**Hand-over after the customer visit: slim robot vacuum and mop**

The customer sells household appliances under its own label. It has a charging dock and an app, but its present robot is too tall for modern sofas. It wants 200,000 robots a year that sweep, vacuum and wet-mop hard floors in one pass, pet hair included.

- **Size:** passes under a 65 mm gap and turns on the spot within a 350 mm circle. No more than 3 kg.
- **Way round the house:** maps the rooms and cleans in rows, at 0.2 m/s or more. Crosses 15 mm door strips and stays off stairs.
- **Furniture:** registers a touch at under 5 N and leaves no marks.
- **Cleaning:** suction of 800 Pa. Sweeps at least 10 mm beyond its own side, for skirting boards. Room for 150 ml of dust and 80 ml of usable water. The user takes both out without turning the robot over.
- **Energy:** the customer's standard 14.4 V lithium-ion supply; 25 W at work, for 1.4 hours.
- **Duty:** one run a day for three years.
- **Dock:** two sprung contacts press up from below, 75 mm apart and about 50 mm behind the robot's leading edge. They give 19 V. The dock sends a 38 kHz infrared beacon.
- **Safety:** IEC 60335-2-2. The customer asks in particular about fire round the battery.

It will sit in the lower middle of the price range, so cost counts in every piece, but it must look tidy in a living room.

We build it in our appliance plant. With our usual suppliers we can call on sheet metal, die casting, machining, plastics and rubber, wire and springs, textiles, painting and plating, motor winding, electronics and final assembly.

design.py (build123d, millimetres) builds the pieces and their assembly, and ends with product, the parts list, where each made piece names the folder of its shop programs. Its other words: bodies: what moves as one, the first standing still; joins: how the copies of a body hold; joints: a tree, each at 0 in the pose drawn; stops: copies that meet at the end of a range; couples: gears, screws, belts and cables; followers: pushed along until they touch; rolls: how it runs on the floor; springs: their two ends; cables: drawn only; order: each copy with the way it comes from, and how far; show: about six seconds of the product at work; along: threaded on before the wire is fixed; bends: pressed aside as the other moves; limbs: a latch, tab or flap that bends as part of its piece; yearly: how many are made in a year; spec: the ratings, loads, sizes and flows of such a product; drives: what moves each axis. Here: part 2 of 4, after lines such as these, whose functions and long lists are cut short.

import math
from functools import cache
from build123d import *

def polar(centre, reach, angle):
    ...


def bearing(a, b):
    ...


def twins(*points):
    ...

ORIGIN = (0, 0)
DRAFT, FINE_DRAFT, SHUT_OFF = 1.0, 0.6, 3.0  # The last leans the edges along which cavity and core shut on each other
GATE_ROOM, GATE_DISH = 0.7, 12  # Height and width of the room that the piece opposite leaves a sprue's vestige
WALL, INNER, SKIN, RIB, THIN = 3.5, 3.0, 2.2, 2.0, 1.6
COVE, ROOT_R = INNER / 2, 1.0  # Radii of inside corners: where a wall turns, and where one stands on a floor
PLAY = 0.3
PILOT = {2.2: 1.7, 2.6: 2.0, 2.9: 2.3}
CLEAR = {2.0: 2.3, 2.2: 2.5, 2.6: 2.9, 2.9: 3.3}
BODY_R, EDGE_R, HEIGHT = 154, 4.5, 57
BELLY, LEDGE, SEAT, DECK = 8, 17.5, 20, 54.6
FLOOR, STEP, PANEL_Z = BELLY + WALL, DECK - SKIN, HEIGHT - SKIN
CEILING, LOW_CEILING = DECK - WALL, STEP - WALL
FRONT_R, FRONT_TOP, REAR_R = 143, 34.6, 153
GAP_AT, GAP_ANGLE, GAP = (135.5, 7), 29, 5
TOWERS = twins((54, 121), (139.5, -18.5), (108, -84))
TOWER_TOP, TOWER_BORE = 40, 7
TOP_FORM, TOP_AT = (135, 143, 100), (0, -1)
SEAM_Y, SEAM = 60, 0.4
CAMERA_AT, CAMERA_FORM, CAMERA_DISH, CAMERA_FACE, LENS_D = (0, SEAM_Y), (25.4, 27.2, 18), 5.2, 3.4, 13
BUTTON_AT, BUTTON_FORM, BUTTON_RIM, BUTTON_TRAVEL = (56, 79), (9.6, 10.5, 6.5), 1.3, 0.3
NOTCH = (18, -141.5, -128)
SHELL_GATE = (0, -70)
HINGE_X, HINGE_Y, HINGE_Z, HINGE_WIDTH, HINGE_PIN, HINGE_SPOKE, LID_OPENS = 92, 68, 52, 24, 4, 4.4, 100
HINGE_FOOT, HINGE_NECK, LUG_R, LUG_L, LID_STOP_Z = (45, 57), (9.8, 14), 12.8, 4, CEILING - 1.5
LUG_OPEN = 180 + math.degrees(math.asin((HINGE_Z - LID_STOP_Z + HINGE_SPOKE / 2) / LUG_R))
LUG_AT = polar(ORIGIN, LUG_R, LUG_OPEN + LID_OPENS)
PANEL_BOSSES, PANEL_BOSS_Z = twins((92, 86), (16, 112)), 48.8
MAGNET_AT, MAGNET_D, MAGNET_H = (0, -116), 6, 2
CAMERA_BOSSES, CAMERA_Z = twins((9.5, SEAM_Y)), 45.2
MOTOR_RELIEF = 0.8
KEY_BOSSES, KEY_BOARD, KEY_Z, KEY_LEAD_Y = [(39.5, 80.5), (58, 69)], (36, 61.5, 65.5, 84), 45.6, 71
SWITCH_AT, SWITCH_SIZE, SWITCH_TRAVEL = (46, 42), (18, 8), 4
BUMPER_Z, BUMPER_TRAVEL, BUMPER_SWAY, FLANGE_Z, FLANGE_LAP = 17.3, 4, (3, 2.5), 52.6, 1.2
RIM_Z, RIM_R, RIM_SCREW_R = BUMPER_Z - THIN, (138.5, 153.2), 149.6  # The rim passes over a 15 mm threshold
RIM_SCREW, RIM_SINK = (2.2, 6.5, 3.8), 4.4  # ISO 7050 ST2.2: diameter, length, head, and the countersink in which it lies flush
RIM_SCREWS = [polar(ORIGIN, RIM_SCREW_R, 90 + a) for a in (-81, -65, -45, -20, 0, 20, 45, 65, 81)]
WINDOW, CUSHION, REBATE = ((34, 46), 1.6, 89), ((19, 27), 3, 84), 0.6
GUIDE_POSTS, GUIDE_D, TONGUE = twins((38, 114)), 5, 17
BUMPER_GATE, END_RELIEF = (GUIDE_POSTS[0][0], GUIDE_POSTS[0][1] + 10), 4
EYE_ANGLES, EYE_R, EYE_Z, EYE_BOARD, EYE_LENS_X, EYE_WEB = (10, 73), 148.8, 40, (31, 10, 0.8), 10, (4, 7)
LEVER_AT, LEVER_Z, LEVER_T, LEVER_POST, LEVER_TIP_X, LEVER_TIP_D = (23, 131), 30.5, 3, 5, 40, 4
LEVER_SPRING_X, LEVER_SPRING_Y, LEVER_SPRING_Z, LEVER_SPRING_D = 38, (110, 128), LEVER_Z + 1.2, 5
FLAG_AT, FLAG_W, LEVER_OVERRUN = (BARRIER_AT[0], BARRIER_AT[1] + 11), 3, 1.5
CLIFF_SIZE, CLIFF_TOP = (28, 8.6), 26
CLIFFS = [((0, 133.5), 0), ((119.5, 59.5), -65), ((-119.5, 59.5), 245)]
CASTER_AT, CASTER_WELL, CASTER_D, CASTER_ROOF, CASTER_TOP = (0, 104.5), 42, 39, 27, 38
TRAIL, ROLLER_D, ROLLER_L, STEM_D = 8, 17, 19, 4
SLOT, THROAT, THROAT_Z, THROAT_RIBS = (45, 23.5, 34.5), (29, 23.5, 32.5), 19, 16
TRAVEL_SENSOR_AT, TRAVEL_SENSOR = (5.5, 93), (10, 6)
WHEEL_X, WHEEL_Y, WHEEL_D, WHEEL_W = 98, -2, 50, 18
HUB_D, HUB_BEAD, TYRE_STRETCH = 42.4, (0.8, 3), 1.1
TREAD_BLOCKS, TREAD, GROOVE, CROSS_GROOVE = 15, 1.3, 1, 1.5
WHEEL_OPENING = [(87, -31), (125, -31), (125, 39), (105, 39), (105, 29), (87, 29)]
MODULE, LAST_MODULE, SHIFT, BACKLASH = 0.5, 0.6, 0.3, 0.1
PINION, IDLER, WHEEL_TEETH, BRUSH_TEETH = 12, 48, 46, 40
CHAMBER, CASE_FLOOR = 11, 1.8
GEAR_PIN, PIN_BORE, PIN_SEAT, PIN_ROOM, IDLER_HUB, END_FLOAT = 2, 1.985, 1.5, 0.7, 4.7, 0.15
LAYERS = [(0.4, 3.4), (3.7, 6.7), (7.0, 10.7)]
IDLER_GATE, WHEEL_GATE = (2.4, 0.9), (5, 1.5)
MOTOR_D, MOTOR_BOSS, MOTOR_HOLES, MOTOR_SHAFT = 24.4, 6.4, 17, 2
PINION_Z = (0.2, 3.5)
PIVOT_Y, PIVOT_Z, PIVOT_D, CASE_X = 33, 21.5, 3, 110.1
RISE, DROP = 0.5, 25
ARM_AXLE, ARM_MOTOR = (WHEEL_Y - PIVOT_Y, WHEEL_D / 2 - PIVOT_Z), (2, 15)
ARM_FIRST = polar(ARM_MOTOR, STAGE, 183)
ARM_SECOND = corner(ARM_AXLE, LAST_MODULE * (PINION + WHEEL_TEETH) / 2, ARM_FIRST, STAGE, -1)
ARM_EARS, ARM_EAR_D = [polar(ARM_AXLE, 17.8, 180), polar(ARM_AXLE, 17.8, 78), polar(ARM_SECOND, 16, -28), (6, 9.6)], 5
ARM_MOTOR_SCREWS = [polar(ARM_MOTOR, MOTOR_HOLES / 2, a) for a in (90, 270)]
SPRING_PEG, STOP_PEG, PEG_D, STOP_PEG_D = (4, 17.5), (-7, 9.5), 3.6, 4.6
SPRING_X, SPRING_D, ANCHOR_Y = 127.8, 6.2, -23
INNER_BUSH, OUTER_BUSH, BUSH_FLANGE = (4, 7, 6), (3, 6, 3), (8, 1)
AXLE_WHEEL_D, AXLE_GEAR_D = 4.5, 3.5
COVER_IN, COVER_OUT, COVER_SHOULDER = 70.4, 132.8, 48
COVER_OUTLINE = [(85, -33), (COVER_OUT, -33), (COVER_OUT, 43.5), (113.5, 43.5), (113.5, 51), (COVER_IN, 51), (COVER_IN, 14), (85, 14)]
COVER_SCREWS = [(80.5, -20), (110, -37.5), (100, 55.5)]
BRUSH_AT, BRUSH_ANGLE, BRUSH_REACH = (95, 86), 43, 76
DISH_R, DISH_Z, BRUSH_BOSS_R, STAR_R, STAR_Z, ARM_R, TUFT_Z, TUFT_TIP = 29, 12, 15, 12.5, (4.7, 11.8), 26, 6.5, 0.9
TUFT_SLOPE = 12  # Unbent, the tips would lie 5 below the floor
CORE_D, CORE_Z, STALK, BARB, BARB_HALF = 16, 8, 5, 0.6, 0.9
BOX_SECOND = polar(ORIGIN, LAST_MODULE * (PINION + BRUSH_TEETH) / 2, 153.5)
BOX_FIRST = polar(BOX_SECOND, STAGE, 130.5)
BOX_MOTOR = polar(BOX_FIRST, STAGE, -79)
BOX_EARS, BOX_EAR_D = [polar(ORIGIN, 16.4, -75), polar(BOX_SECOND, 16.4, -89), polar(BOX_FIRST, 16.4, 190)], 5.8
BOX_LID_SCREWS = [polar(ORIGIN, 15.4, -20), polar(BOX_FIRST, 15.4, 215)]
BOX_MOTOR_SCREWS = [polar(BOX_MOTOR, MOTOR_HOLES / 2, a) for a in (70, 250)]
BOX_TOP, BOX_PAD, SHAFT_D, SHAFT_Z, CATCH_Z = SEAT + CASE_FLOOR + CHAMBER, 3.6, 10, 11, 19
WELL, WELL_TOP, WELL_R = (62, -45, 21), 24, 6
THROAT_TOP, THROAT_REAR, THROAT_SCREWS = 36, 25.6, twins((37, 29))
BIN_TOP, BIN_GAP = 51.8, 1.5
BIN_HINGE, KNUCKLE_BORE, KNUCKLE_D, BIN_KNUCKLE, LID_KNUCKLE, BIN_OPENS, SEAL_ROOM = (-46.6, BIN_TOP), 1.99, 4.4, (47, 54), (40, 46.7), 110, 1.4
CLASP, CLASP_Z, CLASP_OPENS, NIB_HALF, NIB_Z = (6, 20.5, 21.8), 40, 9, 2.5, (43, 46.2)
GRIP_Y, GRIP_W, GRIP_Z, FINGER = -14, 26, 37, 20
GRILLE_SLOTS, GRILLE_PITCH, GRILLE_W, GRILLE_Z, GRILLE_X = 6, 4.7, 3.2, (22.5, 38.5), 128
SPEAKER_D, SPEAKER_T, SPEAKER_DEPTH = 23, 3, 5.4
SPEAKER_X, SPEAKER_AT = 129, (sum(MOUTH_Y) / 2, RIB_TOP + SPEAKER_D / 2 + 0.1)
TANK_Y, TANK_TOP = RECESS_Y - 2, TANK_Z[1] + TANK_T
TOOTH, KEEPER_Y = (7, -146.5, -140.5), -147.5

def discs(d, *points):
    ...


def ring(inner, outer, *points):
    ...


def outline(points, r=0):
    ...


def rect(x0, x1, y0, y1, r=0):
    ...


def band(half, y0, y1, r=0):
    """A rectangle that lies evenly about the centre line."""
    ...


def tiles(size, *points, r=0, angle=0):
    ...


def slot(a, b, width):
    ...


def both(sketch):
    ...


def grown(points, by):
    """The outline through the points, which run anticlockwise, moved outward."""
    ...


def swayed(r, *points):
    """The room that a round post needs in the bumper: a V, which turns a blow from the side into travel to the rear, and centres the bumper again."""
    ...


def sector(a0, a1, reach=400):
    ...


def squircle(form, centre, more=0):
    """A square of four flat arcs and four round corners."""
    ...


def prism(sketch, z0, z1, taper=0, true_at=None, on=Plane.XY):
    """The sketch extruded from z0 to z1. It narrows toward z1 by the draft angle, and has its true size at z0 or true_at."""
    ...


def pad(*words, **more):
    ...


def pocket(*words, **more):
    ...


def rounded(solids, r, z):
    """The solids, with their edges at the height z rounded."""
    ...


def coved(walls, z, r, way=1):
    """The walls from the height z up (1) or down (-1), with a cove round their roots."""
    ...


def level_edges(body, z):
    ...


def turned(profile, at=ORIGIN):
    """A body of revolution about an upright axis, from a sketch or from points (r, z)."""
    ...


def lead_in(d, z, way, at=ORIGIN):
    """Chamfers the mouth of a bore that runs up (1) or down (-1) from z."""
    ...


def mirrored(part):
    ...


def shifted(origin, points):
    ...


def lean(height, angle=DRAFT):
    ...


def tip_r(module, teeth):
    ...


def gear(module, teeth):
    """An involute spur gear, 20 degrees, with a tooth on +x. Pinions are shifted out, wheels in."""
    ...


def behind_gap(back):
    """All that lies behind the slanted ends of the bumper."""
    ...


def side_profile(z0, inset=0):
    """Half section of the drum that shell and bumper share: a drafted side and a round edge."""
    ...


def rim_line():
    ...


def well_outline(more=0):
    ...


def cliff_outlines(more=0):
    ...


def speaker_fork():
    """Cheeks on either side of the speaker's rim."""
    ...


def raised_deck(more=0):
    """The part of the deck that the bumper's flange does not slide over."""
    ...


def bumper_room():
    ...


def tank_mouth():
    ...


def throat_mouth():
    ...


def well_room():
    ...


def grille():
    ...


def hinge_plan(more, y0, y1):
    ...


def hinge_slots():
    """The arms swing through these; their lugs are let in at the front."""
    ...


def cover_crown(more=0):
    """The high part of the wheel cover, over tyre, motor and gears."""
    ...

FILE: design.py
def make_top_shell():
    under, low = CEILING, LOW_CEILING
    hinge = twins((HINGE_X, HINGE_Y))
    grips = lambda more: tiles((2 * (FINGER + more), GRIP_W + 2 * more), *twins((WELL[0], GRIP_Y)), r=5 + more)
    with BuildPart() as shell:
        # Rear drum, stepped front and deck
        add(turned(side_profile(SEAT)))
        add(prism(behind_gap(GAP), SEAT, DECK, DRAFT), mode=Mode.INTERSECT)
        pad(discs(2 * FRONT_R, ORIGIN), FRONT_TOP, STEP, DRAFT)
        pad(raised_deck(), STEP, DECK)
        with BuildPart(mode=Mode.SUBTRACT):
            add(turned(side_profile(SEAT - 1, WALL)))
            add(prism(behind_gap(GAP + WALL), SEAT - 1, DECK, DRAFT, SEAT), mode=Mode.INTERSECT)
            add(rounded(prism(discs(2 * (FRONT_R - INNER), ORIGIN), FRONT_TOP, low, DRAFT), COVE, low))
            pad(raised_deck(-WALL), low, under)
            pad(both(cover_crown(0.6)), low, STEP + 0.1, DRAFT)
            add(bumper_room())
        add(tank_mouth(), mode=Mode.SUBTRACT)
        pad(discs(GUIDE_D, *GUIDE_POSTS), STEP, DECK)
        add(rim_line(), mode=Mode.SUBTRACT)

        # Finger notch, and sunk beds for camera, button, switch and magnet
        beds = lambda more: (squircle(CAMERA_FORM, CAMERA_AT, more - 0.4) + squircle(BUTTON_FORM, BUTTON_AT, more + BUTTON_RIM + GATE_ROOM) + discs(10 + 2 * more, MAGNET_AT)
                             + tiles([size + 5 + 2 * more for size in SWITCH_SIZE], SWITCH_AT, r=1 + more) + band(NOTCH[0] + more, NOTCH[1] - more, NOTCH[2] + more, 5 + more))
        pad(beds(RIB), low, under)
        pocket(beds(0), STEP, DECK)
        # Notches in the camera's bed clear the bezel's gate, whichever way it is laid
        for angle in (0, 90):
            pocket(tiles((2 * (CAMERA_FORM[0] - 0.6 + GATE_ROOM), 4), CAMERA_AT, angle=angle), STEP, DECK)
        # The button's bed is relieved over the right brush motor
        pocket(discs(MOTOR_D + 2, *shifted(BRUSH_AT, [BOX_MOTOR])), low, low + MOTOR_RELIEF)
        pad(discs(MAGNET_D + 3.6, MAGNET_AT), low - 1.4, low)
        pocket(discs(MAGNET_D + 0.1, MAGNET_AT), STEP - MAGNET_H, STEP)
        pocket(discs(12, CAMERA_AT, BUTTON_AT) + tiles(SWITCH_SIZE, SWITCH_AT), low, STEP)

        # Collar of the bin well, with two finger wells, and pockets for the bin's hinges and clasp
        knuckles = lambda more: both(rect(LID_KNUCKLE[0] - 1 - more, BIN_KNUCKLE[1] + 1 + more, BIN_HINGE[0] - 6.2 - more, WELL[1] + 1))
        clasp = lambda more: band(CLASP[0] + 1.5 + more, WELL[2] - 1, CLASP[2] + 3.6 + more)
        add(coved(prism(well_outline(INNER), under, WELL_TOP, DRAFT, FLOOR), under, COVE, -1))
        for plan, floor in ((grips, GRIP_Z), (knuckles, BIN_TOP - 3), (clasp, CLASP_Z - 0.6)):
            pad(plan(RIB), under, floor - RIB, DRAFT)
            pocket(plan(0), DECK, floor, DRAFT, under)
        add(well_room() + throat_mouth(), mode=Mode.SUBTRACT)

        # Hinge beds, and the stops of the open lid
        pad(tiles((HINGE_WIDTH + 10.6, HINGE_PIN + 3.6), *hinge), under, HINGE_Z - HINGE_PIN / 2 - 2.2, DRAFT)
        pocket(tiles((HINGE_WIDTH + 7.2, HINGE_PIN + 0.2), *hinge), DECK, HINGE_Z - HINGE_PIN / 2 - 0.1, FINE_DRAFT, HINGE_Z)
        stop_y = polar((HINGE_Y, HINGE_Z), LUG_R, LUG_OPEN)[0]
        pad(hinge_plan(LUG_L + 1, stop_y - 1.5, stop_y + 1.5), under, LID_STOP_Z)
        add(hinge_slots(), mode=Mode.SUBTRACT)

        # Posts that hold down the cliff windows, the caster's stem and the lever springs, and the fork that holds the speaker
        pad(rect(-RIB / 2, RIB / 2, CASTER_AT[1], CASTER_AT[1] + 4), under, STEM_HEAD_TOP + PLAY, FINE_DRAFT, STEM_HEAD_TOP)
        pad(tiles((RIB, 4), *twins((LEVER_SPRING_X, LEVER_SPRING_Y[0] + 2.5))), low, LEVER_SPRING_Z + LEVER_SPRING_D / 2 + PLAY, FINE_DRAFT, LEVER_SPRING_Z)
        crown = SPEAKER_AT[1] + SPEAKER_D / 2 + 0.1
        pad(speaker_fork(), under, crown - 2.6, FINE_DRAFT, crown - 2.6)
        pad(tiles((SPEAKER_T + 1, THIN), (SPEAKER_X - SPEAKER_T / 2, SPEAKER_AT[0])), under, crown, FINE_DRAFT, crown)
        pad(Sketch() + [tiles((RIB, CLIFF_SIZE[1] - 0.6), at, angle=angle) for at, angle in CLIFFS], under + 0.2, CLIFF_TOP + 0.1, FINE_DRAFT, CLIFF_TOP)

        # Bosses, ribs and the latch's keeper
        pad(discs(6.4, *TOWERS), under + 0.2, TOWER_TOP, FINE_DRAFT, TOWER_TOP)
        pocket(discs(PILOT[2.9], *TOWERS), TOWER_TOP, low)
        pad(discs(8.6, *PANEL_BOSSES), under, PANEL_BOSS_Z - 1.8, DRAFT)
        pocket(discs(5.4, *PANEL_BOSSES), DECK, PANEL_BOSS_Z, DRAFT)
        pocket(discs(CLEAR[2.2], *PANEL_BOSSES), PANEL_BOSS_Z - 2, PANEL_BOSS_Z)
        pad(discs(4.6, *CAMERA_BOSSES), low, CAMERA_Z, DRAFT)
        pocket(discs(PILOT[2.2], *CAMERA_BOSSES), CAMERA_Z, STEP - 1.2)
        pad(discs(4.6, *KEY_BOSSES), under, KEY_Z, DRAFT)
        pocket(discs(PILOT[2.2], *KEY_BOSSES), KEY_Z, under + 0.4)
        pad(tiles((RIB, 4), *[(x, KEEPER_Y - 2) for x in (-5, 0, 5)]), under, TANK_TOP + PLAY, FINE_DRAFT, TANK_TOP)
        pad(both(rect(79, 81, -128.5, -104) + rect(24, 26, -149.5, -118)), under, TANK_TOP + PLAY, FINE_DRAFT, TANK_TOP)
        pad(both(rect(24, 115, -99, -97) + rect(WELL[0] + 1.5, 145, -43, -41) + rect(24, 132, -73, -71) + rect(79, 81, -104.5, -42) + rect(24, 26, -119, -46.5)), under, under - 5, FINE_DRAFT, under - 5)

        # Grilles of exhaust and speaker
        for side in (1, -1):
            pocket(grille(), side * 160, side * GRILLE_X, on=Plane.YZ)
    return shell.part


def white_top(region):
    """The top's plate, with its round edge and the camera's dish, as far as it lies in the region."""
    with BuildPart(mode=Mode.PRIVATE) as plate:
        pad(squircle(TOP_FORM, TOP_AT), PANEL_Z, HEIGHT)
        fillet(plate.edges().group_by(Axis.Z)[-1], 1)
        loft([Pos(0, 0, HEIGHT - 1.1) * squircle(CAMERA_FORM, CAMERA_AT).face(), Pos(0, 0, HEIGHT) * squircle(CAMERA_FORM, CAMERA_AT, CAMERA_DISH).face()], ruled=True, mode=Mode.SUBTRACT)
        pocket(squircle(CAMERA_FORM, CAMERA_AT), PANEL_Z, HEIGHT)
        add(prism(region, PANEL_Z - 1, HEIGHT + 1), mode=Mode.INTERSECT)
    return plate.part


def make_front_panel():
    with BuildPart() as panel:
        add(white_top(band(170, SEAM_Y + SEAM / 2, 170)))
        pocket(squircle(BUTTON_FORM, BUTTON_AT), PANEL_Z, HEIGHT)
        # Bosses, and the ribs that shut the hinge pins in
        pad(discs(4.8, *PANEL_BOSSES), PANEL_Z, PANEL_BOSS_Z, DRAFT)
        pocket(discs(PILOT[2.2], *PANEL_BOSSES), PANEL_BOSS_Z, PANEL_Z)
        pad(tiles((1.4, HINGE_PIN - 0.2), *twins(*[(HINGE_X + side * (HINGE_WIDTH / 2 + 1.8), HINGE_Y) for side in (1, -1)])), HINGE_Z + HINGE_PIN / 2 + 0.1, PANEL_Z)
        # Dish over the bumper's gate, for all of its travel
        pocket(tiles((GATE_DISH + BUMPER_SWAY[0], GATE_DISH), (BUMPER_GATE[0], BUMPER_GATE[1] - BUMPER_TRAVEL / 2), r=4), PANEL_Z, DECK + GATE_ROOM, 60)
    return panel.part


LID_EDGE = SEAM_Y - SEAM / 2


def lid_relief():
    return prism(outline([(LID_EDGE - 1, PANEL_Z), (LID_EDGE + 1, PANEL_Z), (LID_EDGE + 1, HEIGHT - 0.6), (LID_EDGE, HEIGHT - 0.6)]), -170, 170, on=Plane.YZ)


def make_lid():
    with BuildPart() as lid:
        add(white_top(band(170, -170, LID_EDGE)))
        # Relief for the swing, seats of the hinge arms, magnet cup and rests
        add(lid_relief(), mode=Mode.SUBTRACT)
        seat = lambda more: hinge_plan(more, HINGE_FOOT[0] - more, HINGE_FOOT[0] + 5)
        pad(seat(1.3) - seat(0.1), PANEL_Z - 1.2, PANEL_Z)
        pad(ring(MAGNET_D + 0.1, MAGNET_D + 2.6, MAGNET_AT), PANEL_Z - MAGNET_H, PANEL_Z)
        pad(discs(4, *twins((45, -118), (115, -30))), DECK, PANEL_Z)
        # Dish over the shell's gate
        pocket(discs(GATE_DISH, SHELL_GATE), PANEL_Z, DECK + GATE_ROOM, 60)
    return lid.part


def make_hinge_arm():
    """A goose neck about the hinge's axis, drawn from the side; its two lugs stop the open lid under the deck."""
    lid_z, (inner, outer), (toe, heel) = PANEL_Z - HINGE_Z, HINGE_NECK, (y - HINGE_Y for y in HINGE_FOOT)
    neck = ring(2 * inner, 2 * outer, ORIGIN) & sector(150, LUG_OPEN + LID_OPENS) & band(20, -20, lid_z)
    foot = outline([(toe, lid_z), (toe, lid_z - 1.8), (toe + 1, lid_z - 1.8), polar(ORIGIN, outer - 0.5, 200), (heel, 0), (heel, lid_z)])
    with BuildPart() as arm:
        pad(neck + foot + slot(ORIGIN, LUG_AT, HINGE_SPOKE + 0.5), 0, HINGE_WIDTH / 2, FINE_DRAFT)
        pad(discs(HINGE_PIN, ORIGIN), HINGE_WIDTH / 2, HINGE_WIDTH / 2 + 3.3, FINE_DRAFT)
        pad(discs(HINGE_SPOKE, LUG_AT), HINGE_WIDTH / 2, HINGE_WIDTH / 2 + LUG_L, FINE_DRAFT)
        pocket(discs(3.2, (0.4 - outer, -0.5)), HINGE_WIDTH / 2, 1, FINE_DRAFT)
        mirror(about=Plane.XY)
    return arm.part


FACE_Z = (54.5, 56)


def make_camera_bezel():
    with BuildPart() as bezel:
        pad(squircle(CAMERA_FORM, ORIGIN, -0.6), STEP, FACE_Z[1] + 0.3, DRAFT)
        chamfer(bezel.edges().group_by(Axis.Z)[-1], 0.6)
        pocket(squircle(CAMERA_FORM, ORIGIN, -CAMERA_FACE + 0.1), FACE_Z[0], HEIGHT)
        pocket(squircle(CAMERA_FORM, ORIGIN, -CAMERA_FACE - 2), STEP, HEIGHT)
    return bezel.part


def make_camera_face():
    with BuildPart() as face:
        pad(squircle(CAMERA_FORM, ORIGIN, -CAMERA_FACE), *FACE_Z)
        pocket(squircle(CAMERA_FORM, ORIGIN, -10.8) - squircle(CAMERA_FORM, ORIGIN, -11.8), FACE_Z[1] - 0.3, HEIGHT)
        pad(discs(LENS_D + 3, ORIGIN), FACE_Z[0] - 0.8, FACE_Z[0])
        pocket(discs(LENS_D, ORIGIN), FACE_Z[1] - 1.1, HEIGHT)
        pocket(discs(LENS_D - 2.4, ORIGIN), STEP, HEIGHT)
    return face.part


def make_lens_cover():
    """A dome of even thickness over the wide-angle lens."""
    rim, bore, seat, rise = LENS_D / 2 - 0.05, LENS_D / 2 - 1.2, FACE_Z[1] - 1.1, 0.8
    with BuildPart() as cover:
        with BuildSketch(Plane.XZ):
            with BuildLine():
                TangentArc((0, FACE_Z[1] + rise), (rim, FACE_Z[1]), tangent=(1, 0))
                Polyline((rim, FACE_Z[1]), (rim, seat), (bore, seat))
                TangentArc((0, seat + rise), (bore, seat), tangent=(1, 0))
                Line((0, seat + rise), (0, FACE_Z[1] + rise))
            make_face()
        revolve(axis=Axis.Z)
    return cover.part


KEY_TOP, BUTTON_FLANGE = KEY_Z + 4.3, (PANEL_Z - 1.6, PANEL_Z - 0.4)


def make_button():
    with BuildPart() as button:
        pad(squircle(BUTTON_FORM, ORIGIN, -0.4), BUTTON_FLANGE[1], HEIGHT)
        fillet(button.edges().group_by(Axis.Z)[-1], 0.5)
        # It rests on the key, with its flange clear of the panel, so that no tolerance holds the key pressed
        pad(squircle(BUTTON_FORM, ORIGIN, BUTTON_RIM), *BUTTON_FLANGE)
        pocket(squircle(BUTTON_FORM, ORIGIN, -1.9), BUTTON_FLANGE[0], HEIGHT - 1.5)
        pad(discs(2.6, ORIGIN), HEIGHT - 1.5, KEY_TOP, DRAFT)
    return button.part


# Bumper


def side_r(z):
    return BODY_R - lean(z - SEAT)


def eye_cells(angle):
    """Separate openings for emitter, seen along the slide that makes them."""
    across = lambda u: polar(polar(ORIGIN, EYE_R + 2, 90 - angle), u, -angle)[0]
    outer = 2 * EYE_LENS_X - EYE_WEB[1]
    edges = [(-outer, -EYE_WEB[1]), (-EYE_WEB[0], EYE_WEB[0]), (EYE_WEB[1], outer)]
    return Sketch() + [rect(across(a), across(b), EYE_Z - 3, EYE_Z + 3, 1) for a, b in edges]


def eye_openings(side):
    """Of the two eyes that look ahead (0), or of the one on the right (1) or left (-1)."""
    ahead, aside = EYE_ANGLES
    if side:
        return prism(eye_cells(90 - aside), side * 200, side * 132, on=Plane.YZ)
    return prism(both(eye_cells(ahead)), -200, -140, on=Plane.XZ)


def bumper_hollow():
    inside = lambda z: side_r(z) - WALL
    chamfered = [(inside(BUMPER_Z) + 1, BUMPER_Z), (inside(BUMPER_Z + 2), BUMPER_Z + 2)]  # Pushes the levers back as it comes down
    return turned([(0, BUMPER_Z), *chamfered, (inside(FLANGE_Z - 1), FLANGE_Z - 1), (inside(FLANGE_Z) - 1, FLANGE_Z), (0, FLANGE_Z)])


def end_reliefs():
    """Inside, the ends of the wall thin toward the lower edge, so that the mould's halves meet on a slope."""
    top = FLANGE_Z - 1
    with BuildPart(mode=Mode.PRIVATE) as room:
        pad(discs(2 * (side_r(top) - WALL), ORIGIN), BUMPER_Z, top, SHUT_OFF, top)
        add(prism(behind_gap(-END_RELIEF), BUMPER_Z, top, DRAFT), mode=Mode.INTERSECT)
    return room.part


def bumper_strip(heights, thickness, span):
    z0, z1 = heights
    floor = lambda z: side_r(z) - REBATE
    with BuildPart(mode=Mode.PRIVATE) as strip:
        add(turned([(floor(z0), z0), (floor(z0) + thickness, z0), (floor(z1) + thickness, z1), (floor(z1), z1)]))
        add(prism(band(170, polar(ORIGIN, BODY_R, 90 - span)[1], 170), z0, z1, DRAFT), mode=Mode.INTERSECT)
    return strip.part


def make_bumper():
    with BuildPart() as bumper:
        add(turned(side_profile(BUMPER_Z)))
        add([bumper_hollow(), end_reliefs(), *rim_line(), bumper_strip(*WINDOW), bumper_strip(*CUSHION)], mode=Mode.SUBTRACT)
        pocket(behind_gap(0), DECK, BUMPER_Z, DRAFT, (BUMPER_Z + DECK) / 2)
        pocket(squircle(TOP_FORM, TOP_AT, -FLANGE_LAP), FLANGE_Z, DECK)
        # Slotted guide tongues, screw columns, and the eyes' openings; the webs between these run from board to window
        pad(Sketch() + [slot((x, y - 2), (x, y + 17), TONGUE) for x, y in GUIDE_POSTS], FLANGE_Z, DECK)
        pocket(swayed(GUIDE_D / 2 + 0.02, *GUIDE_POSTS), FLANGE_Z, DECK)
        pad(discs(4.4, *RIM_SCREWS), FLANGE_Z + 0.1, BUMPER_Z, FINE_DRAFT, BUMPER_Z)
        pocket(discs(PILOT[2.2], *RIM_SCREWS), BUMPER_Z, BUMPER_Z + 6.5)
        webs = both(rect(*EYE_WEB, EYE_R, EYE_R + 2.5))
        pad(both(Sketch() + [Rot(0, 0, -angle) * webs for angle in EYE_ANGLES]), FLANGE_Z + 0.1, EYE_Z - 3.2, FINE_DRAFT, EYE_Z + EYE_BOARD[1] / 2)
        add(eye_openings(0) + eye_openings(1) + eye_openings(-1), mode=Mode.SUBTRACT)
    return bumper.part


def make_bumper_window():
    return bumper_strip(*WINDOW)


def make_bumper_cushion():
    return bumper_strip(*CUSHION)


def make_bumper_rim():
    notches = swayed(BRUSH_BOSS_R + 0.4, *twins(BRUSH_AT))
    with BuildPart() as rim:
        add(turned([(RIM_R[0], RIM_Z), (RIM_R[1] - 1, RIM_Z), (RIM_R[1], RIM_Z + 1), (RIM_R[1], BUMPER_Z), (RIM_R[0], BUMPER_Z)]))
        pocket(behind_gap(0) + notches + cliff_outlines(1), RIM_Z, BUMPER_Z)
        pocket(discs(CLEAR[2.2], *RIM_SCREWS), RIM_Z, BUMPER_Z)
        add([turned([(0, RIM_Z), (RIM_SINK / 2, RIM_Z), (0, RIM_Z + RIM_SINK / 2)], at) for at in RIM_SCREWS], mode=Mode.SUBTRACT)
    return rim.part


def make_bumper_lever():
    """Its nose bears on the bumper, its flag stands in the light barrier."""
    reach = side_r(LEVER_Z + LEVER_T) - WALL - LEVER_TIP_D / 2
    nose = (LEVER_TIP_X - LEVER_AT[0], math.sqrt(reach**2 - LEVER_TIP_X**2) - LEVER_AT[1])
    seat = (LEVER_SPRING_X - LEVER_AT[0], LEVER_SPRING_Y[1] - LEVER_AT[1])
    flag = bearing(LEVER_AT, FLAG_AT)
    with BuildPart() as lever:
        pad(discs(LEVER_POST + 3.6, ORIGIN) + slot(ORIGIN, nose, LEVER_TIP_D) + rect(0, seat[0] + 3.2, seat[1], seat[1] + 3), 0, LEVER_T)
        pad(slot(ORIGIN, polar(ORIGIN, 11, flag), FLAG_W) + slot(ORIGIN, polar(ORIGIN, math.dist(LEVER_AT, FLAG_AT), flag), 2), 0, LEVER_T)
        pad(slot((seat[0], seat[1] + 1.5), (nose[0] - 2, nose[1] - 2), 2.4), 0, LEVER_T)
        pad(slot((seat[0], seat[1] + 1), (seat[0], seat[1] - 2), 3), 0, LEVER_T - 0.6)
        pocket(discs(LEVER_POST + 0.2, ORIGIN), 0, LEVER_T)
    return lever.part


def make_left_bumper_lever():
    return mirrored(make_bumper_lever())


# Gears. They lie in a chamber from z = 0, on the motor's side, to z = CHAMBER


def make_pinion():
    """Pressed onto the motor's knurled shaft."""
    with BuildPart() as pinion:
        pad(gear(MODULE, PINION), *PINION_Z)
        pocket(discs(MOTOR_SHAFT - 0.03, ORIGIN), *PINION_Z)
        lead_in(MOTOR_SHAFT, PINION_Z[0], 1)
    return pinion.part


def idler(layer, small_module):
    """One end of the hub is wider, and carries the gate: the first idler's foot, the second's head."""
    (low, high), (_, top) = LAYERS[layer], LAYERS[layer + 1]
    gated = 2 * IDLER_GATE[0] + 1
    foot, head = (IDLER_HUB, gated) if layer else (gated, IDLER_HUB)
    with BuildPart() as wheel:
        pad(gear(MODULE, IDLER), low, high)
        pocket(ring(9.6, 18.4, ORIGIN), low, low + 1.2)
        pad(gear(small_module, PINION), high, top + 0.1)
        pad(discs(foot, ORIGIN), 0.1, low + 1, -FINE_DRAFT, 0.1)
        pad(discs(head, ORIGIN), top, CHAMBER - 0.1, FINE_DRAFT, CHAMBER)
        pocket(discs(GEAR_PIN + 0.12, ORIGIN), 0, CHAMBER)
        lead_in(GEAR_PIN + 0.12, 0.1, 1)
        lead_in(GEAR_PIN + 0.12, CHAMBER - 0.1, -1)
    return wheel.part


def make_first_idler():
    return idler(0, MODULE)


def make_second_idler():
    return idler(1, LAST_MODULE)


def make_wheel_gear():
    """Its hub and the wheel's run against the ends of the inner bush, and take all side thrust."""
    low, high = LAYERS[2]
    with BuildPart() as wheel:
        pad(gear(LAST_MODULE, WHEEL_TEETH), low, high)
        pocket(ring(8, 21, ORIGIN) - slot(ORIGIN, (WHEEL_GATE[0], 0), 2), high - 1.5, high)
        pad(discs(7.6, ORIGIN), low, END_FLOAT, DRAFT)
        pocket(discs(AXLE_GEAR_D - 0.06, ORIGIN), 0, CHAMBER)
        pocket(discs(INNER_BUSH[0] + 0.2, ORIGIN), 0, 0.7)
    return wheel.part


def pin_seats(z, way, points, pressed, gate_at):
    """Blind seats of the idlers' pins: tight in the case, and in the lid wide, with room for the longest pin. A groove round one clears that idler's gate."""
    d, depth = (PIN_BORE, PIN_SEAT) if pressed else (GEAR_PIN + 0.06, PIN_SEAT + PIN_ROOM)
    pad(discs(GEAR_PIN + 2.4, *points), z + way, z + way * (depth + 0.9))
    pocket(discs(d, *points), z, z + way * depth)
    pocket(ring(2 * IDLER_GATE[0] - 1.1, 2 * IDLER_GATE[0] + 1.4, gate_at), z, z + way * (GATE_ROOM - 0.1))
    for at in points:
        lead_in(d - 0.2 * pressed, z, way, at)


def lobes(more, output, output_teeth, second, first, motor=None):
    """The chamber round a gear train."""
    room = lambda module, teeth: 2 * (tip_r(module, teeth) + 0.5 + more)
    shape = discs(room(LAST_MODULE, output_teeth), output) + discs(room(MODULE, IDLER), second, first)
    return shape + discs(room(MODULE, PINION), motor) if motor else shape


def lid_tongue(chamber, gears, z, way):
    """A rim on the lid that enters the chamber ahead of the pins, wherever no gear is in its way."""
    pad(chamber(-0.05) - chamber(-1.25) - gears, z, z + way * 2.5, 3)


# Wheel modules. The arm's pieces are drawn from the side: x forward, y up, z outward


def arm_lobes(more):
    return lobes(more, ARM_AXLE, WHEEL_TEETH, ARM_SECOND, ARM_FIRST, ARM_MOTOR)


def arm_outline():
    return arm_lobes(THIN) + discs(ARM_EAR_D, *ARM_EARS) + discs(6.4, ORIGIN) + slot(ORIGIN, ARM_SECOND, 1.8) + slot(ORIGIN, ARM_FIRST, 1.8)


@cache
def make_gearcase():
    with BuildPart() as case:
        pad(arm_lobes(THIN) + discs(ARM_EAR_D, *ARM_EARS) + discs(MOTOR_D + 0.4, ARM_MOTOR) + discs(6.4, ORIGIN) + outline([ORIGIN, ARM_MOTOR, ARM_FIRST, ARM_SECOND, ARM_EARS[2]]), -CASE_FLOOR, 0)
        pad(arm_outline(), 0, CHAMBER, FINE_DRAFT)
        add(rounded(prism(arm_lobes(0), CHAMBER, 0, FINE_DRAFT, 0), CASE_FLOOR / 3, 0), mode=Mode.SUBTRACT)
        # Bush housing, hair seal and pivot sleeve
        pad(discs(INNER_BUSH[1] + 3.6, ARM_AXLE), -CASE_FLOOR, -INNER_BUSH[2], DRAFT)
        pad(ring(17.6, 20, ARM_AXLE) + discs(5.4, ORIGIN), -CASE_FLOOR - 3, -CASE_FLOOR)
        pocket(discs(INNER_BUSH[1], ARM_AXLE) + discs(MOTOR_BOSS + 0.1, ARM_MOTOR) + discs(CLEAR[2.0], *ARM_MOTOR_SCREWS), -INNER_BUSH[2], 0)
        lead_in(INNER_BUSH[1], -INNER_BUSH[2], 1, ARM_AXLE)
        pin_seats(0, -1, [ARM_FIRST, ARM_SECOND], pressed=True, gate_at=ARM_FIRST)
        pocket(discs(PIVOT_D + 0.15, ORIGIN), -INNER_BUSH[2], 0)
        pocket(discs(PIVOT_D + 0.3, ORIGIN), CHAMBER, 0, FINE_DRAFT, 0)
        lead_in(PIVOT_D + 0.15, 0, -1)
        pocket(discs(PILOT[2.2], *ARM_EARS), CHAMBER, CHAMBER - 6)
    return case.part


@cache
def make_gearcase_lid():
    top, sleeve = CHAMBER + THIN, WHEEL_OPENING[1][0] - CASE_X - 0.2
    with BuildPart() as lid:
        pad(arm_lobes(THIN) + discs(ARM_EAR_D, *ARM_EARS) + discs(6.4, ORIGIN) + outline([ORIGIN, STOP_PEG, ARM_SECOND, ARM_EARS[2]]), CHAMBER, top)
        pad(discs(BUSH_FLANGE[0] + 3, ARM_AXLE), top, CHAMBER + OUTER_BUSH[2])
        lid_tongue(arm_lobes, discs(2 * tip_r(LAST_MODULE, WHEEL_TEETH) + 2, ARM_AXLE), CHAMBER, -1)
        # Pivot sleeve, and the ribbed pegs for drop stop and spring; the cover's wall keeps the spring's hook on
        pad(discs(5.4, ORIGIN), top, sleeve)
        ribs = [slot(a, b, RIB) for a, b in ((SPRING_PEG, ARM_FIRST), (SPRING_PEG, STOP_PEG), (STOP_PEG, ARM_SECOND))]
        pad(discs(PEG_D + 1.2, SPRING_PEG) + ribs, top, SPRING_X - SPRING_D / 2 - PLAY - CASE_X)
        pad(discs(PEG_D, SPRING_PEG) + discs(STOP_PEG_D, STOP_PEG), top, COVER_OUT - THIN - 0.7 - CASE_X, FINE_DRAFT, 126 - CASE_X)
        pocket(discs(OUTER_BUSH[1], ARM_AXLE) + discs(CLEAR[2.2], *ARM_EARS) + discs(PIVOT_D + 0.15, ORIGIN), CHAMBER, CHAMBER + 5)
        pocket(discs(BUSH_FLANGE[0] + 0.3, ARM_AXLE), CHAMBER, CHAMBER + BUSH_FLANGE[1])
        lead_in(OUTER_BUSH[1], CHAMBER + BUSH_FLANGE[1], 1, ARM_AXLE)
        lead_in(PIVOT_D + 0.15, sleeve, -1)
        pin_seats(CHAMBER, 1, [ARM_FIRST, ARM_SECOND], pressed=False, gate_at=ARM_SECOND)
        pocket(discs(2 * WHEEL_GATE[0] + 2.4, ARM_AXLE), CHAMBER, LAYERS[2][1] + GATE_ROOM)  # Dish over the wheel gear's gate
    return lid.part


def make_left_gearcase():
    return mirrored(make_gearcase())


def make_left_gearcase_lid():
    return mirrored(make_gearcase_lid())


HUB_FACE, HUB_END = WHEEL_X - WHEEL_W / 2 - CASE_X, -INNER_BUSH[2] - END_FLOAT
AXLE_HEAD, HUB_GRIP = HUB_FACE + 1.6, HUB_END - 5.5
AXLE_PROFILE = [(0, HUB_FACE + 0.2), (3.2, HUB_FACE + 0.2), (3.5, HUB_FACE + 0.5), (3.5, AXLE_HEAD), (AXLE_WHEEL_D / 2, AXLE_HEAD), (AXLE_WHEEL_D / 2, HUB_END - 0.6),
                (INNER_BUSH[0] / 2 - 0.02, HUB_END), (INNER_BUSH[0] / 2 - 0.02, 0.1), (AXLE_GEAR_D / 2, 0.6), (AXLE_GEAR_D / 2, CHAMBER - 0.7),
                (OUTER_BUSH[0] / 2 - 0.02, CHAMBER - 0.1), (OUTER_BUSH[0] / 2 - 0.02, CHAMBER + 2.7), (OUTER_BUSH[0] / 2 - 0.3, CHAMBER + 3), (0, CHAMBER + 3)]


def make_axle():
    """Knurled under the wheel and under the gear."""
    with BuildPart() as axle:
        add(turned(AXLE_PROFILE))
    return axle.part


def tyre_keys(width, root):
    """Six keys of the tyre lie in grooves of the hub."""
    return Sketch() + [Rot(0, 0, a) * rect(root, HUB_D / 2 + 2, -width / 2, width / 2) for a in range(0, 360, 60)]


def make_wheel_hub():
    rim_end, middle, web = HUB_FACE + WHEEL_W, HUB_FACE + WHEEL_W / 2, AXLE_HEAD + 2.4
    with BuildPart() as hub:
        # Rim, with a bead that holds the tyre sideways
        for end, way in ((HUB_FACE, -1), (rim_end, 1)):
            pad(discs(HUB_D + TYRE_STRETCH, ORIGIN), middle, end, DRAFT)
            pad(discs(HUB_D + TYRE_STRETCH + 2 * HUB_BEAD[0], ORIGIN), middle, middle + way * HUB_BEAD[1] / 2, DRAFT)
            pocket(tyre_keys(3, HUB_D / 2 - 0.6), end, middle, DRAFT, middle)
        pocket(discs(HUB_D - 5, ORIGIN), rim_end, HUB_FACE + 2.4, DRAFT, rim_end)
        pad(discs(10.6, ORIGIN), HUB_FACE + 1, web, DRAFT)
        # Boss, spokes, and the ring that runs round the case's seal
        pad(discs(9, ORIGIN), HUB_FACE + 1, HUB_END, DRAFT)
        pad(ring(21.2, 23.6, ORIGIN), HUB_FACE + 1, rim_end, DRAFT, rim_end)
        fillet(level_edges(hub, HUB_FACE + 2.4), ROOT_R)
        pad(Sketch() + [slot(polar(ORIGIN, 4, a), polar(ORIGIN, HUB_D / 2 - 1.8, a), 1.3) for a in range(0, 360, 60)], HUB_FACE + 1, HUB_END - 3, FINE_DRAFT, HUB_END - 3)
        pocket(discs(7.4, ORIGIN), HUB_FACE, AXLE_HEAD)
        pocket(discs(AXLE_WHEEL_D - 0.06, ORIGIN), HUB_FACE, HUB_END)
        pocket(discs(AXLE_WHEEL_D + 0.1, ORIGIN), AXLE_HEAD, HUB_GRIP, FINE_DRAFT, HUB_GRIP)
    return hub.part


def make_tyre():
    r, half = WHEEL_D / 2, WHEEL_W / 2
    with BuildPart() as tyre:
        add(turned([(HUB_D / 2, -half), (r - 1.6, -half), (r - 0.4, 1 - half), (r, 2.6 - half), (r, half - 2.6), (r - 0.4, half - 1), (r - 1.6, half), (HUB_D / 2, half)]))
        pocket(discs(HUB_D + TYRE_STRETCH + 2 * HUB_BEAD[0] - 0.4, ORIGIN), -HUB_BEAD[1] / 2, HUB_BEAD[1] / 2)
        pad(tyre_keys(2.8, HUB_D / 2 - 0.7), -half, half)
        for z in (-half / 2, 0, half / 2):
            pocket(ring(WHEEL_D - 2 * TREAD, WHEEL_D + 2, ORIGIN), z - GROOVE / 2, z + GROOVE / 2)
        line = [(0, -half - 1), (0, -half / 2), (2, 0), (0, half / 2), (0, half + 1)]
        chevron = outline([(u + CROSS_GROOVE / 2, z) for u, z in line] + [(u - CROSS_GROOVE / 2, z) for u, z in line[::-1]])
        with PolarLocations(0, TREAD_BLOCKS, 12):
            pocket(chevron, r - TREAD + 0.05, r + 1, on=Plane.YZ)
    return tyre.part


def cover_notches():
    """Notches in the wheel cover's rim, for the pivot pin and the leads."""
    pin = prism(rect(60, 140, PIVOT_Y - PIVOT_D / 2, PIVOT_Y + PIVOT_D / 2), SEAT - 1, PIVOT_Z + PIVOT_D / 2, SHUT_OFF, PIVOT_Z)
    return pin + prism(rect(66, 76, 20, 26) + rect(126, 130.2, 40, 47), SEAT - 1, SEAT + 11, SHUT_OFF, SEAT)

@cache
def make_wheel_cover():
    """Holds the pivot pin down; a rib in its roof stops the arm, and the shell closes the window over the tyre."""
    plan, top, cove = outline(COVER_OUTLINE), STEP, THIN / 2
    ear_y, ear_z = polar((PIVOT_Y, PIVOT_Z), math.hypot(*ARM_EARS[1]), bearing(ORIGIN, ARM_EARS[1]) - RISE)
    with BuildPart() as cover:
        pad(plan, SEAT, COVER_SHOULDER, FINE_DRAFT)
        add(coved(rounded(prism(cover_crown(), COVER_SHOULDER, top, FINE_DRAFT), cove + THIN, top), COVER_SHOULDER, cove))
        add(prism(plan, SEAT, top, FINE_DRAFT), mode=Mode.INTERSECT)
        pad(Sketch() + [slot(at, polar(at, 3.6, way), 6.4) for at, way in zip(COVER_SCREWS, (0, 90, 270))], SEAT, SEAT + RIB)
        for room, z0, z1, true_at in ((grown(COVER_OUTLINE, -THIN), SEAT, COVER_SHOULDER - THIN, SEAT), (cover_crown(-THIN), COVER_SHOULDER - 2 * THIN, top - THIN, COVER_SHOULDER - THIN)):
            with BuildPart(mode=Mode.SUBTRACT) as hollow:
                pad(room, z0, z1, FINE_DRAFT, true_at)
                fillet(hollow.edges() - level_edges(hollow, z0), cove)
        pad(rect(CASE_X, CASE_X + 1.4, ear_y - 3, ear_y + 3), top - 1, ear_z + ARM_EAR_D / 2, FINE_DRAFT)
        add(cover_notches(), mode=Mode.SUBTRACT)
        pocket(tiles((WHEEL_W + 2, 20), (WHEEL_X, WHEEL_Y)), top - THIN, top)
        pocket(discs(CLEAR[2.6], *COVER_SCREWS), SEAT, SEAT + RIB)
    return cover.part


def make_left_wheel_cover():
    return mirrored(make_wheel_cover())


# Side brushes, about their own axis


def box_lobes(more):
    return lobes(more, ORIGIN, BRUSH_TEETH, BOX_SECOND, BOX_FIRST)


def box_ears():
    """Two screws close the gearbox, three others mount it."""
    return discs(BOX_EAR_D, *BOX_EARS) + discs(ARM_EAR_D, *BOX_LID_SCREWS)


@cache
def make_brush_case():
    """Its long boss is the bearing of the brush's shaft."""
    floor = SEAT + CASE_FLOOR
    with BuildPart() as case:
        pad(box_lobes(THIN) + box_ears(), SEAT, BOX_TOP, FINE_DRAFT, floor)
        add(rounded(prism(box_lobes(0), BOX_TOP, floor, FINE_DRAFT, floor), THIN / 2, floor), mode=Mode.SUBTRACT)
        pad(discs(SHAFT_D + 4, ORIGIN), SEAT, DISH_Z + 2.2, DRAFT)
        fillet(level_edges(case, SEAT).sort_by_distance((0, 0, SEAT))[0], THIN / 2)
        pocket(discs(SHAFT_D + 0.2, ORIGIN), floor, DISH_Z, FINE_DRAFT)
        lead_in(SHAFT_D + 0.2, floor, -1)
        pin_seats(floor, -1, [BOX_FIRST, BOX_SECOND], pressed=True, gate_at=BOX_SECOND)
        pocket(discs(PILOT[2.2], *BOX_LID_SCREWS), BOX_TOP, BOX_TOP - 6, FINE_DRAFT, BOX_TOP - 3)
        pocket(discs(CLEAR[2.6], *BOX_EARS), SEAT, BOX_TOP, FINE_DRAFT, BOX_TOP)
    return case.part


@cache
def make_brush_case_lid():
    """Carries the motor; its post steadies the shaft."""
    gear_top = BOX_TOP - LAYERS[2][0]
    with BuildPart() as lid:
        pad(box_lobes(THIN) + box_ears() + discs(MOTOR_D, BOX_MOTOR), BOX_TOP, BOX_TOP + THIN, DRAFT)
        pad(discs(MOTOR_D - 1, BOX_MOTOR), BOX_TOP + THIN, BOX_TOP + BOX_PAD, DRAFT)
        lid_tongue(box_lobes, discs(2 * tip_r(MODULE, IDLER) + 2, BOX_FIRST) + discs(2 * tip_r(MODULE, PINION) + 4, BOX_MOTOR), BOX_TOP, -1)
        pad(discs(5.8, ORIGIN), BOX_TOP, gear_top + 0.15, FINE_DRAFT)
        pad(discs(STALK + 0.05, ORIGIN), gear_top + 0.15, gear_top - 2)
        chamfer(lid.edges().group_by(Axis.Z)[0], 0.5)
        pocket(discs(2.6, ORIGIN), BOX_TOP + THIN, gear_top - 0.8, FINE_DRAFT)
        pocket(discs(MOTOR_BOSS + 0.1, BOX_MOTOR) + discs(CLEAR[2.0], *BOX_MOTOR_SCREWS) + discs(CLEAR[2.6], *BOX_EARS), BOX_TOP, BOX_TOP + BOX_PAD, FINE_DRAFT, BOX_TOP + BOX_PAD)
        pocket(discs(CLEAR[2.2], *BOX_LID_SCREWS), BOX_TOP, BOX_TOP + THIN)
        pin_seats(BOX_TOP, 1, [BOX_FIRST, BOX_SECOND], pressed=False, gate_at=BOX_FIRST)
        pocket(discs(4.4, *BOX_MOTOR_SCREWS), BOX_TOP, BOX_TOP + 1.8)
    return lid.part


def make_left_brush_case():
    return mirrored(make_brush_case())


def make_left_brush_case_lid():
    return mirrored(make_brush_case_lid())


def make_brush_gear():
    """Last gear and shaft in one. The brush's square stalk clicks in behind a step in its socket."""
    low, high = BOX_TOP - LAYERS[2][1], BOX_TOP - LAYERS[2][0]
    with BuildPart() as wheel:
        pad(gear(LAST_MODULE, BRUSH_TEETH), low, high)
        pocket(ring(11.6, 18, ORIGIN), high - 1.5, high)
        pad(discs(SHAFT_D + 2, ORIGIN), low - 0.2, low)
        pad(discs(SHAFT_D, ORIGIN), low, SHAFT_Z, FINE_DRAFT)
        pocket(tiles((STALK + 0.2, STALK + 0.2), ORIGIN), SHAFT_Z, CATCH_Z, FINE_DRAFT, CATCH_Z)
        pocket(tiles((STALK + 1.6, STALK + 0.2), ORIGIN), high, CATCH_Z, FINE_DRAFT, CATCH_Z)
    return wheel.part


def core_outline():
    return discs(CORE_D, ORIGIN) + discs(4.4, *[polar(ORIGIN, CORE_D / 2 - 0.4, a) for a in (60, 180, 300)])


def barb_windows(top=CATCH_Z + 0.1):
    """The steel under the barbs leans on its three free sides."""
    with BuildPart(mode=Mode.PRIVATE) as room:
        pad(band(STALK / 2 + BARB, -BARB_HALF, BARB_HALF), STAR_Z[0], top, SHUT_OFF, CATCH_Z + 0.1 + BARB)
        pocket(band(STALK / 2 - 0.2, -STALK, STALK), top, STAR_Z[0], FINE_DRAFT, CATCH_Z + 0.1)
    return room.part


def make_brush_core():
    half = STALK / 2
    with BuildPart() as core:
        pad(core_outline(), STAR_Z[0], CORE_Z - 0.5)
        # Two prongs on a stop collar; their barbs slope both ways, and let go at about 15 N
        pad(tiles((STALK, STALK + 3.6), ORIGIN), CORE_Z - 0.5, SHAFT_Z - 0.1, FINE_DRAFT, SHAFT_Z)
        pad(tiles((STALK - 0.1, STALK), ORIGIN), CORE_Z - 0.5, CATCH_Z + 2.6, FINE_DRAFT, SHAFT_Z)
        pad(both(outline([(half - 1, CATCH_Z + 0.1), (half, CATCH_Z + 0.1), (half + BARB, CATCH_Z + 0.1 + BARB), (half + BARB, CATCH_Z + 1), (half - 0.3, CATCH_Z + 2.6), (half - 1, CATCH_Z + 2.6)])), -BARB_HALF, BARB_HALF, on=Plane.XZ)
        pocket(tiles((1.7, STALK + 5), ORIGIN), CATCH_Z + 3, CORE_Z, FINE_DRAFT, CORE_Z)
        add(barb_windows(), mode=Mode.SUBTRACT)
        pocket(discs(8.6, ORIGIN), STAR_Z[0], STAR_Z[0] + 0.8)
    return core.part


TUFT_ROOT, TUFT_D = 8, 2.4
TUFT_MOUTH = Plane((ARM_R, 0, TUFT_Z), x_dir=(0, 1, 0), z_dir=(1, 0, -lean(1, TUFT_SLOPE)))


def tuft_sockets(out=0):
    return [Rot(0, 0, a) * s for a in (0, 120, 240) for s in prism(discs(TUFT_D, ORIGIN), -TUFT_ROOT, out, on=TUFT_MOUTH)]


def make_brush_star():
    low, high = STAR_Z
    with BuildPart() as star:
        pad(discs(2 * STAR_R, ORIGIN), low, high, 2)
        with BuildPart(mode=Mode.PRIVATE) as arm:
            pad(outline([(STAR_R - 2, -3.2), (ARM_R, -2.3), (ARM_R, 2.3), (STAR_R - 2, 3.2)]), low, high - 0.2, 2)
            pocket(band(5, TUFT_D / 2 + 0.8, 10), -ARM_R, 2, on=TUFT_MOUTH)
        with PolarLocations(0, 3):
            add(arm.part)
        pocket(core_outline(), low, CORE_Z - 0.5)
        pocket(discs(CORE_D - 1.6, ORIGIN), high, low, 2, CORE_Z)
        add(tuft_sockets(1), mode=Mode.SUBTRACT)
    return star.part


def make_tuft():
    """Nylon bristles, as the floor bends them up and fans them out."""
    length = BRUSH_REACH - ARM_R
    bend = TUFT_TIP - TUFT_Z + lean(length, TUFT_SLOPE)
    with BuildPart() as tuft:
        pad(discs(TUFT_D, ORIGIN), -TUFT_ROOT, 1.5, on=TUFT_MOUTH)
        for along, across, high in ((0.01, TUFT_D / 2 - 0.1, TUFT_D / 2 - 0.25), (0.5, 2.5, TUFT_TIP), (1, 3.9, TUFT_TIP)):
            with BuildSketch(Plane.YZ.offset(ARM_R + along * length)):
                with Locations((0, TUFT_Z - lean(along * length, TUFT_SLOPE) + bend * along**2 * (3 - along) / 2)):
                    Ellipse(across, high)
        loft()
    return tuft.part


def make_felt_washer():
    with BuildPart() as washer:
        pad(ring(SHAFT_D + 0.4, 2 * STAR_R - 2, ORIGIN), 0, 2)
    return washer.part


# Caster, about its swivel


CASTER_RIM, CASTER_POCKET, CASTER_BOSS = 14, 18.4, CASTER_ROOF - 0.1
CASTER_DECK = CASTER_POCKET + 1.8
ROLLER_AT, CODE_Z, CAP_T = (-TRAIL, ROLLER_D / 2), 2.5, 1.2
STEM_GROOVE, STEM_GROOVE_D, STEM_BARB, FINGER_HALF = (24.4, 26.3), 3.25, 0.35, 1.2
STEM_HEAD_TOP = CASTER_TOP + 1.6


def caster_pocket():
    with BuildSketch() as s:
        add(discs(CASTER_D - 3.6, ORIGIN) & band(30, -30, 3))
        fillet([v for v in s.vertices() if v.Y > 1], COVE)
    return s.sketch


def stem_bore():
    return discs(STEM_D + 0.05, ORIGIN) + band(FINGER_HALF + PLAY, 0, STEM_D / 2 + 0.05)


def make_caster_body():
    r, sole, deck = CASTER_D / 2, 4.6, CASTER_DECK
    dome = lambda wall: [(0, sole + wall), (6, sole + wall), (11 - wall / 3, 6 + wall), (15.5 - wall / 2, 8.8 + wall * 0.8), (r - 1 - wall, 12 + wall / 2), (r - wall, CASTER_RIM), (r - 0.2 - wall * 0.8, 24), (0, 24)]
    with BuildPart() as body:
        add(turned(dome(0)))
        # Hollows ahead of the pocket's wall and above its deck
        with BuildSketch(mode=Mode.PRIVATE) as inside:
            add(outline(dome(1.9)))
            fillet([v for v in inside.vertices() if v.X > 1 and v.Y < deck], COVE)
        with BuildPart(mode=Mode.SUBTRACT) as hollow:
            add(turned(inside.sketch))
            pocket(band(30, -30, 4.8), 0, CASTER_BOSS, DRAFT, CASTER_RIM)
            wall = hollow.faces().filter_by(GeomType.PLANE).sort_by(Axis.Y)[0]
            fillet(wall.edges().sort_by(Axis.Z)[:-1], ROOT_R)
        with BuildPart(mode=Mode.SUBTRACT) as hollow:
            add(turned(dome(1.7)))
            split(bisect_by=Plane.XY.offset(deck))
            fillet(level_edges(hollow, deck), ROOT_R)
        add(rounded(prism(caster_pocket(), 0, CASTER_POCKET, DRAFT, CASTER_RIM), ROOT_R, CASTER_POCKET), mode=Mode.SUBTRACT)
        pad(both(rect(ROLLER_L / 2 + 0.4, ROLLER_L / 2 + 3.6, -TRAIL - 2.8, -TRAIL + 2.8, 0.8)), CASTER_POCKET, ROLLER_AT[1] - 2.8, FINE_DRAFT)
        # Stem boss, a finger on its unloaded side that clicks into the stem's groove and lets the caster be pulled out by hand, and the sensor's window
        face, (low, high) = STEM_D / 2 + 0.05, STEM_GROOVE
        with BuildPart():
            add(coved(prism(discs(STEM_D + 5, ORIGIN), CASTER_POCKET + 1, CASTER_BOSS, FINE_DRAFT), deck, 0.6))
            pocket(band(2.3, 1.2, 6), CASTER_BOSS, deck, FINE_DRAFT, CASTER_POCKET + 1)
        pad(band(FINGER_HALF, face, face + 1.3), CASTER_POCKET + 1, high, FINE_DRAFT, high)
        pocket(stem_bore(), CASTER_POCKET, CASTER_BOSS)
        lead_in(STEM_D + 0.05, CASTER_BOSS, -1)
        tip = STEM_D / 2 - STEM_BARB
        pad(outline([(face + 0.5, low), (face, low), (tip, low + 0.5), (tip, low + 1), (face, high), (face + 0.5, high)]), -FINGER_HALF, FINGER_HALF, on=Plane.YZ)
        pocket(tiles((8, 4), (TRAVEL_SENSOR_AT[0], TRAVEL_SENSOR_AT[1] - CASTER_AT[1])), CASTER_POCKET, CASTER_POCKET + 2)
        pocket(discs(GEAR_PIN - 0.04, ROLLER_AT), -14, 14, on=Plane.YZ)
    return body.part


def barrel():
    r, half = ROLLER_D / 2, ROLLER_L / 2
    with BuildPart(mode=Mode.PRIVATE) as body:
        with BuildSketch(Plane.XZ):
            with BuildLine():
                ThreePointArc((r - 1.8, -half), (r, 0), (r - 1.8, half))
                Polyline((r - 1.8, half), (0, half), (0, -half), (r - 1.8, -half))
            make_face()
        revolve(axis=Axis.Z)
    return body.part


def code_fields(turn=0, play=0):
    """Four fields, each an eighth of a turn wide."""
    corners = [polar(ORIGIN, r, a) for r, a in ((4.5, -22.5), (ROLLER_D, -22.5), (ROLLER_D, 22.5), (4.5, 22.5))]
    return Sketch() + [Rot(0, 0, turn + a) * grown(corners, -play) for a in range(0, 360, 90)]


def make_caster_roller():
    half = ROLLER_L / 2
    with BuildPart() as roller:
        add(barrel())
        pocket(discs(GEAR_PIN + 0.2, ORIGIN), -half, half)
        for side, turn in ((1, 0), (-1, 45)):
            pocket(ring(5.6, ROLLER_D - 6.2, ORIGIN), side * half, side * 1.2, FINE_DRAFT)
            pocket(code_fields(turn), side * half, side * CODE_Z, FINE_DRAFT)
            pocket(discs(GEAR_PIN + 0.5, ORIGIN), side * half, side * 4.5, FINE_DRAFT)
    return roller.part


def make_roller_cap():
    """Its four bright fingers, between the roller's dark ones, are the code that the travel sensor counts."""
    half, bore = ROLLER_L / 2, ROLLER_D - 6.2
    with BuildPart() as cap:
        pad(code_fields(0, 0.03), half, CODE_Z, FINE_DRAFT)
        add(barrel(), mode=Mode.INTERSECT)
        pocket(discs(bore, ORIGIN), CODE_Z, half - CAP_T, FINE_DRAFT, half - CAP_T)
        pad(ring(5.54, bore - 0.1, ORIGIN), half - CAP_T, half)
    return cap.part


STEM_PROFILE = [(0, CASTER_POCKET - 0.4), (STEM_D / 2 - 0.4, CASTER_POCKET - 0.4), (STEM_D / 2, CASTER_POCKET + 0.2), (STEM_D / 2, CASTER_TOP + 0.2),
                (3.5, CASTER_TOP + 0.2), (3.5, CASTER_TOP + 1.3), (3.2, STEM_HEAD_TOP), (0, STEM_HEAD_TOP)]


def make_caster_stem():
    with BuildPart() as stem:
        add(turned(STEM_PROFILE))
        pocket(ring(STEM_GROOVE_D, STEM_D + 1, ORIGIN), *STEM_GROOVE)
    return stem.part


# Air path


def throat_room():
    front = THROAT[2] + SKIN
    with BuildPart(mode=Mode.PRIVATE) as room:
        pad(band(THROAT[0], WELL[2], THROAT[2]), WELL_TOP, THROAT_TOP - RIB, SHUT_OFF)
        pocket(outline([(front, WELL_TOP + 1), (front, THROAT_TOP), (front - 11, THROAT_TOP)]), -60, 60, on=Plane.YZ)
    return room.part


def make_throat_cover():
    """Turns the air from the slot back into the bin."""
    front = THROAT[2] + SKIN
    with BuildPart() as cover:
        pad(band(THROAT[0] + SKIN, THROAT_REAR, front), WELL_TOP, THROAT_TOP, DRAFT)
        pocket(outline([(front, WELL_TOP + 4), (front, THROAT_TOP), (front - 8, THROAT_TOP)]), -60, 60, on=Plane.YZ)
        pad(Sketch() + [slot((x, y), (x * 0.85, y), 6) for x, y in THROAT_SCREWS], WELL_TOP, WELL_TOP + THIN)
        add(throat_room(), mode=Mode.SUBTRACT)
        pocket(discs(CLEAR[2.2], *THROAT_SCREWS), WELL_TOP, WELL_TOP + THIN)
    return cover.part


def bin_outline(more=0):
    return band(WELL[0] - 0.6 + more, WELL[1] + BIN_GAP - more, WELL[2] - BIN_GAP + more, max(WELL_R - 0.6 + more, 0.5))


def bin_face(z, side):
    """The y of the bin's front (1) or rear (-1) face at a height."""
    return (WELL[2] if side > 0 else WELL[1]) + side * (lean(z - FLOOR) - BIN_GAP)


def port(sizes, more=0):
    half, z0, z1 = sizes
    return band(half + more, z0 - more, z1 + more, 2 + more)


BIN_MOUTH = lean(BIN_TOP - FLOOR) - INNER


def bin_grip(side, out=WELL[0] + 2):
    return prism(tiles((GRIP_W - 6, 8), (GRIP_Y, BIN_TOP - 7), r=1.5), side * (WELL[0] - 1.6), side * out, on=Plane.YZ)


def knuckles(ends, way, bore, lug=None):
    """Two knuckles on webs that lie above (1) or below (-1) the hinge's axis."""
    y, z = BIN_HINGE
    shape = discs(KNUCKLE_D, BIN_HINGE) + rect(y, y + 3.5, *sorted((z, z + way * KNUCKLE_D / 2)))
    shape = (shape + lug if lug else shape) - discs(bore, BIN_HINGE)
    return [solid for side in (1, -1) for solid in prism(shape, side * ends[0], side * ends[1], on=Plane.YZ)]
